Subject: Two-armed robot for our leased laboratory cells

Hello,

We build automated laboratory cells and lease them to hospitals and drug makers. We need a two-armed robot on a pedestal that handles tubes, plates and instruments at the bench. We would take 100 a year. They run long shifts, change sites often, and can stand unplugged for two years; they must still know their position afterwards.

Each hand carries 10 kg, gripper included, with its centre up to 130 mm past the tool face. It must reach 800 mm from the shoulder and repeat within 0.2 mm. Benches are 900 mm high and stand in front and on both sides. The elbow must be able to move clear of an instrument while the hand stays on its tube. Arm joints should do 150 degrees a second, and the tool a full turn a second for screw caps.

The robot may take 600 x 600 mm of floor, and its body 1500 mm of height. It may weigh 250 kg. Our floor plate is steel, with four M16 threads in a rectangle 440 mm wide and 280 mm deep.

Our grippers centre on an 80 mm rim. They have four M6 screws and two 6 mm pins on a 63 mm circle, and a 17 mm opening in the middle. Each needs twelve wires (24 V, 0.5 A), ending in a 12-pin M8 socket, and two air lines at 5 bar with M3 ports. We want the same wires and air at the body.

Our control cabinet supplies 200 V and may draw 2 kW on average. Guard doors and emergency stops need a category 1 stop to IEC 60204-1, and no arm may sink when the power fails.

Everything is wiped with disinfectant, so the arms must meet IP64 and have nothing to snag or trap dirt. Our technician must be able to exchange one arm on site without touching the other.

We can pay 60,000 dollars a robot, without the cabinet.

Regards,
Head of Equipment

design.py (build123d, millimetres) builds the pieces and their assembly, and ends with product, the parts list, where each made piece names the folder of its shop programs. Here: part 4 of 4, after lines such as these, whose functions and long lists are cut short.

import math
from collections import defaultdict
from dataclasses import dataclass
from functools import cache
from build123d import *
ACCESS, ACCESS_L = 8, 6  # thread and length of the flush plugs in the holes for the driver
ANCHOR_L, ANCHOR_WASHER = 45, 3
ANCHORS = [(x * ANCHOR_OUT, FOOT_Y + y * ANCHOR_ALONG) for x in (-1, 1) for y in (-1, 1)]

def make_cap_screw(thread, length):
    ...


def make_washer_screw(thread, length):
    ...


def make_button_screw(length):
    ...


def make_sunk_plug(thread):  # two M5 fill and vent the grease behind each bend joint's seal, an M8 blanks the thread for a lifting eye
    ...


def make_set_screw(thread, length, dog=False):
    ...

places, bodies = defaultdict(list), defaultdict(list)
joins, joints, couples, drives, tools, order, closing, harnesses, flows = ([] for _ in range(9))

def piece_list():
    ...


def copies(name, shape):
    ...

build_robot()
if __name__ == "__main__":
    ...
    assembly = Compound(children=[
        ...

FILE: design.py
        *copies("Set screw M3x3", make_set_screw(3, 3)),  # Set screw M3x3
        *copies("Dog screw M3x6", make_set_screw(3, 6, dog=True)),  # Dog screw M3x6
        *copies("Access plug M8x6", make_set_screw(ACCESS, ACCESS_L)),  # Access plug M8x6
        *copies("Screw M2x6", make_cap_screw(2, 6)),  # Screw M2x6
        *copies("Screw M3x35", make_cap_screw(3, 35)),  # Screw M3x35
        *copies("Screw M3x8", make_cap_screw(3, 8)),  # Screw M3x8
        *copies("Screw M6x55", make_cap_screw(6, 55)),  # Screw M6x55
        *copies("Washer screw M6x20", make_washer_screw(6, 20)),  # Washer screw M6x20
        *copies("Button screw M4x12", make_button_screw(12)),  # Button screw M4x12
        *copies("Screw M6x16", make_cap_screw(6, 16)),  # Screw M6x16
        *copies("Screw M3x30", make_cap_screw(3, 30)),  # Screw M3x30
        *copies("Screw M5x45", make_cap_screw(5, 45)),  # Screw M5x45
        *copies("Washer screw M5x20", make_washer_screw(5, 20)),  # Washer screw M5x20
        *copies("Button screw M4x8", make_button_screw(8)),  # Button screw M4x8
        *copies("Grease plug M5x8", make_sunk_plug(5)),  # Grease plug M5x8
        *copies("Blank plug M8x10", make_sunk_plug(8)),  # Blank plug M8x10
        *copies("Washer screw M5x16", make_washer_screw(5, 16)),  # Washer screw M5x16
        *copies("Screw M3x25", make_cap_screw(3, 25)),  # Screw M3x25
        *copies("Screw M4x40", make_cap_screw(4, 40)),  # Screw M4x40
        *copies("Washer screw M4x20", make_washer_screw(4, 20)),  # Washer screw M4x20
        *copies("Screw M4x35", make_cap_screw(4, 35)),  # Screw M4x35
        *copies("Washer screw M4x12", make_washer_screw(4, 12)),  # Washer screw M4x12
        *copies("Washer screw M3x16", make_washer_screw(3, 16)),  # Washer screw M3x16
        *copies("Washer screw M3x10", make_washer_screw(3, 10)),  # Washer screw M3x10
        *copies("Screw M3x10", make_cap_screw(3, 10)),  # Screw M3x10
        *copies("Earth screw M4x6", make_cap_screw(4, 6)),  # Earth screw M4x6
        *copies("Earth screw M4x8", make_cap_screw(4, 8)),  # Earth screw M4x8
        *copies("Anchor bolt M16x45", make_cap_screw(16, 45)),  # Anchor bolt M16x45
    ])
    product = {
        "name": "Dual-arm laboratory robot",
        "yearly": 100,
        "pieces": piece_list(),
        "bodies": dict(bodies),
        "joins": joins,
        "joints": joints,
        "couples": couples,
        "drives": drives,
        "tools": tools,
        "order": order,
        "harnesses": harnesses,
        "stands": False,
        "mounted": ["Pedestal-1", *(f"Anchor bolt M16x{ANCHOR_L}-{k + 1}" for k in range(len(ANCHORS)))],
        "part_of": "laboratory cell with a steel floor plate",
        "spec": {"grams": 220000, "volts": 200, "watts": 2000, "flows": flows, "mates": [["Tool flange-1", "PCD 63"], ["Tool flange-2", "PCD 63"]]},
        "show": [
            {"move": {"waist": 35, "left shoulder roll": 20, "left shoulder bend": -15, "left upper arm roll": -20, "left elbow": -45, "left forearm roll": 30, "left wrist bend": 45}, "seconds": 1.2},
            {"move": {"waist": -35, "left shoulder roll": 0, "left shoulder bend": 0, "left upper arm roll": 0, "left elbow": 0, "left forearm roll": 0, "left wrist bend": 0,
                      "right shoulder roll": -20, "right shoulder bend": 15, "right upper arm roll": 20, "right elbow": -45, "right forearm roll": 30, "right wrist bend": -45}, "seconds": 1.5},
            {"move": {"waist": 0, "right shoulder roll": 0, "right shoulder bend": 0, "right upper arm roll": 0, "right elbow": 0, "right forearm roll": 0, "right wrist bend": 0}, "seconds": 1.2},
            {"move": {"left flange roll": 180, "right flange roll": -180}, "seconds": 0.8},
            {"move": {"left forearm roll": 80, "left wrist bend": -30, "right forearm roll": 80, "right wrist bend": 30}, "seconds": 0.8},
            {"move": {"left forearm roll": 0, "left wrist bend": 0, "right forearm roll": 0, "right wrist bend": 0, "left flange roll": 0, "right flange roll": 0}, "seconds": 0.9},
        ],
    }
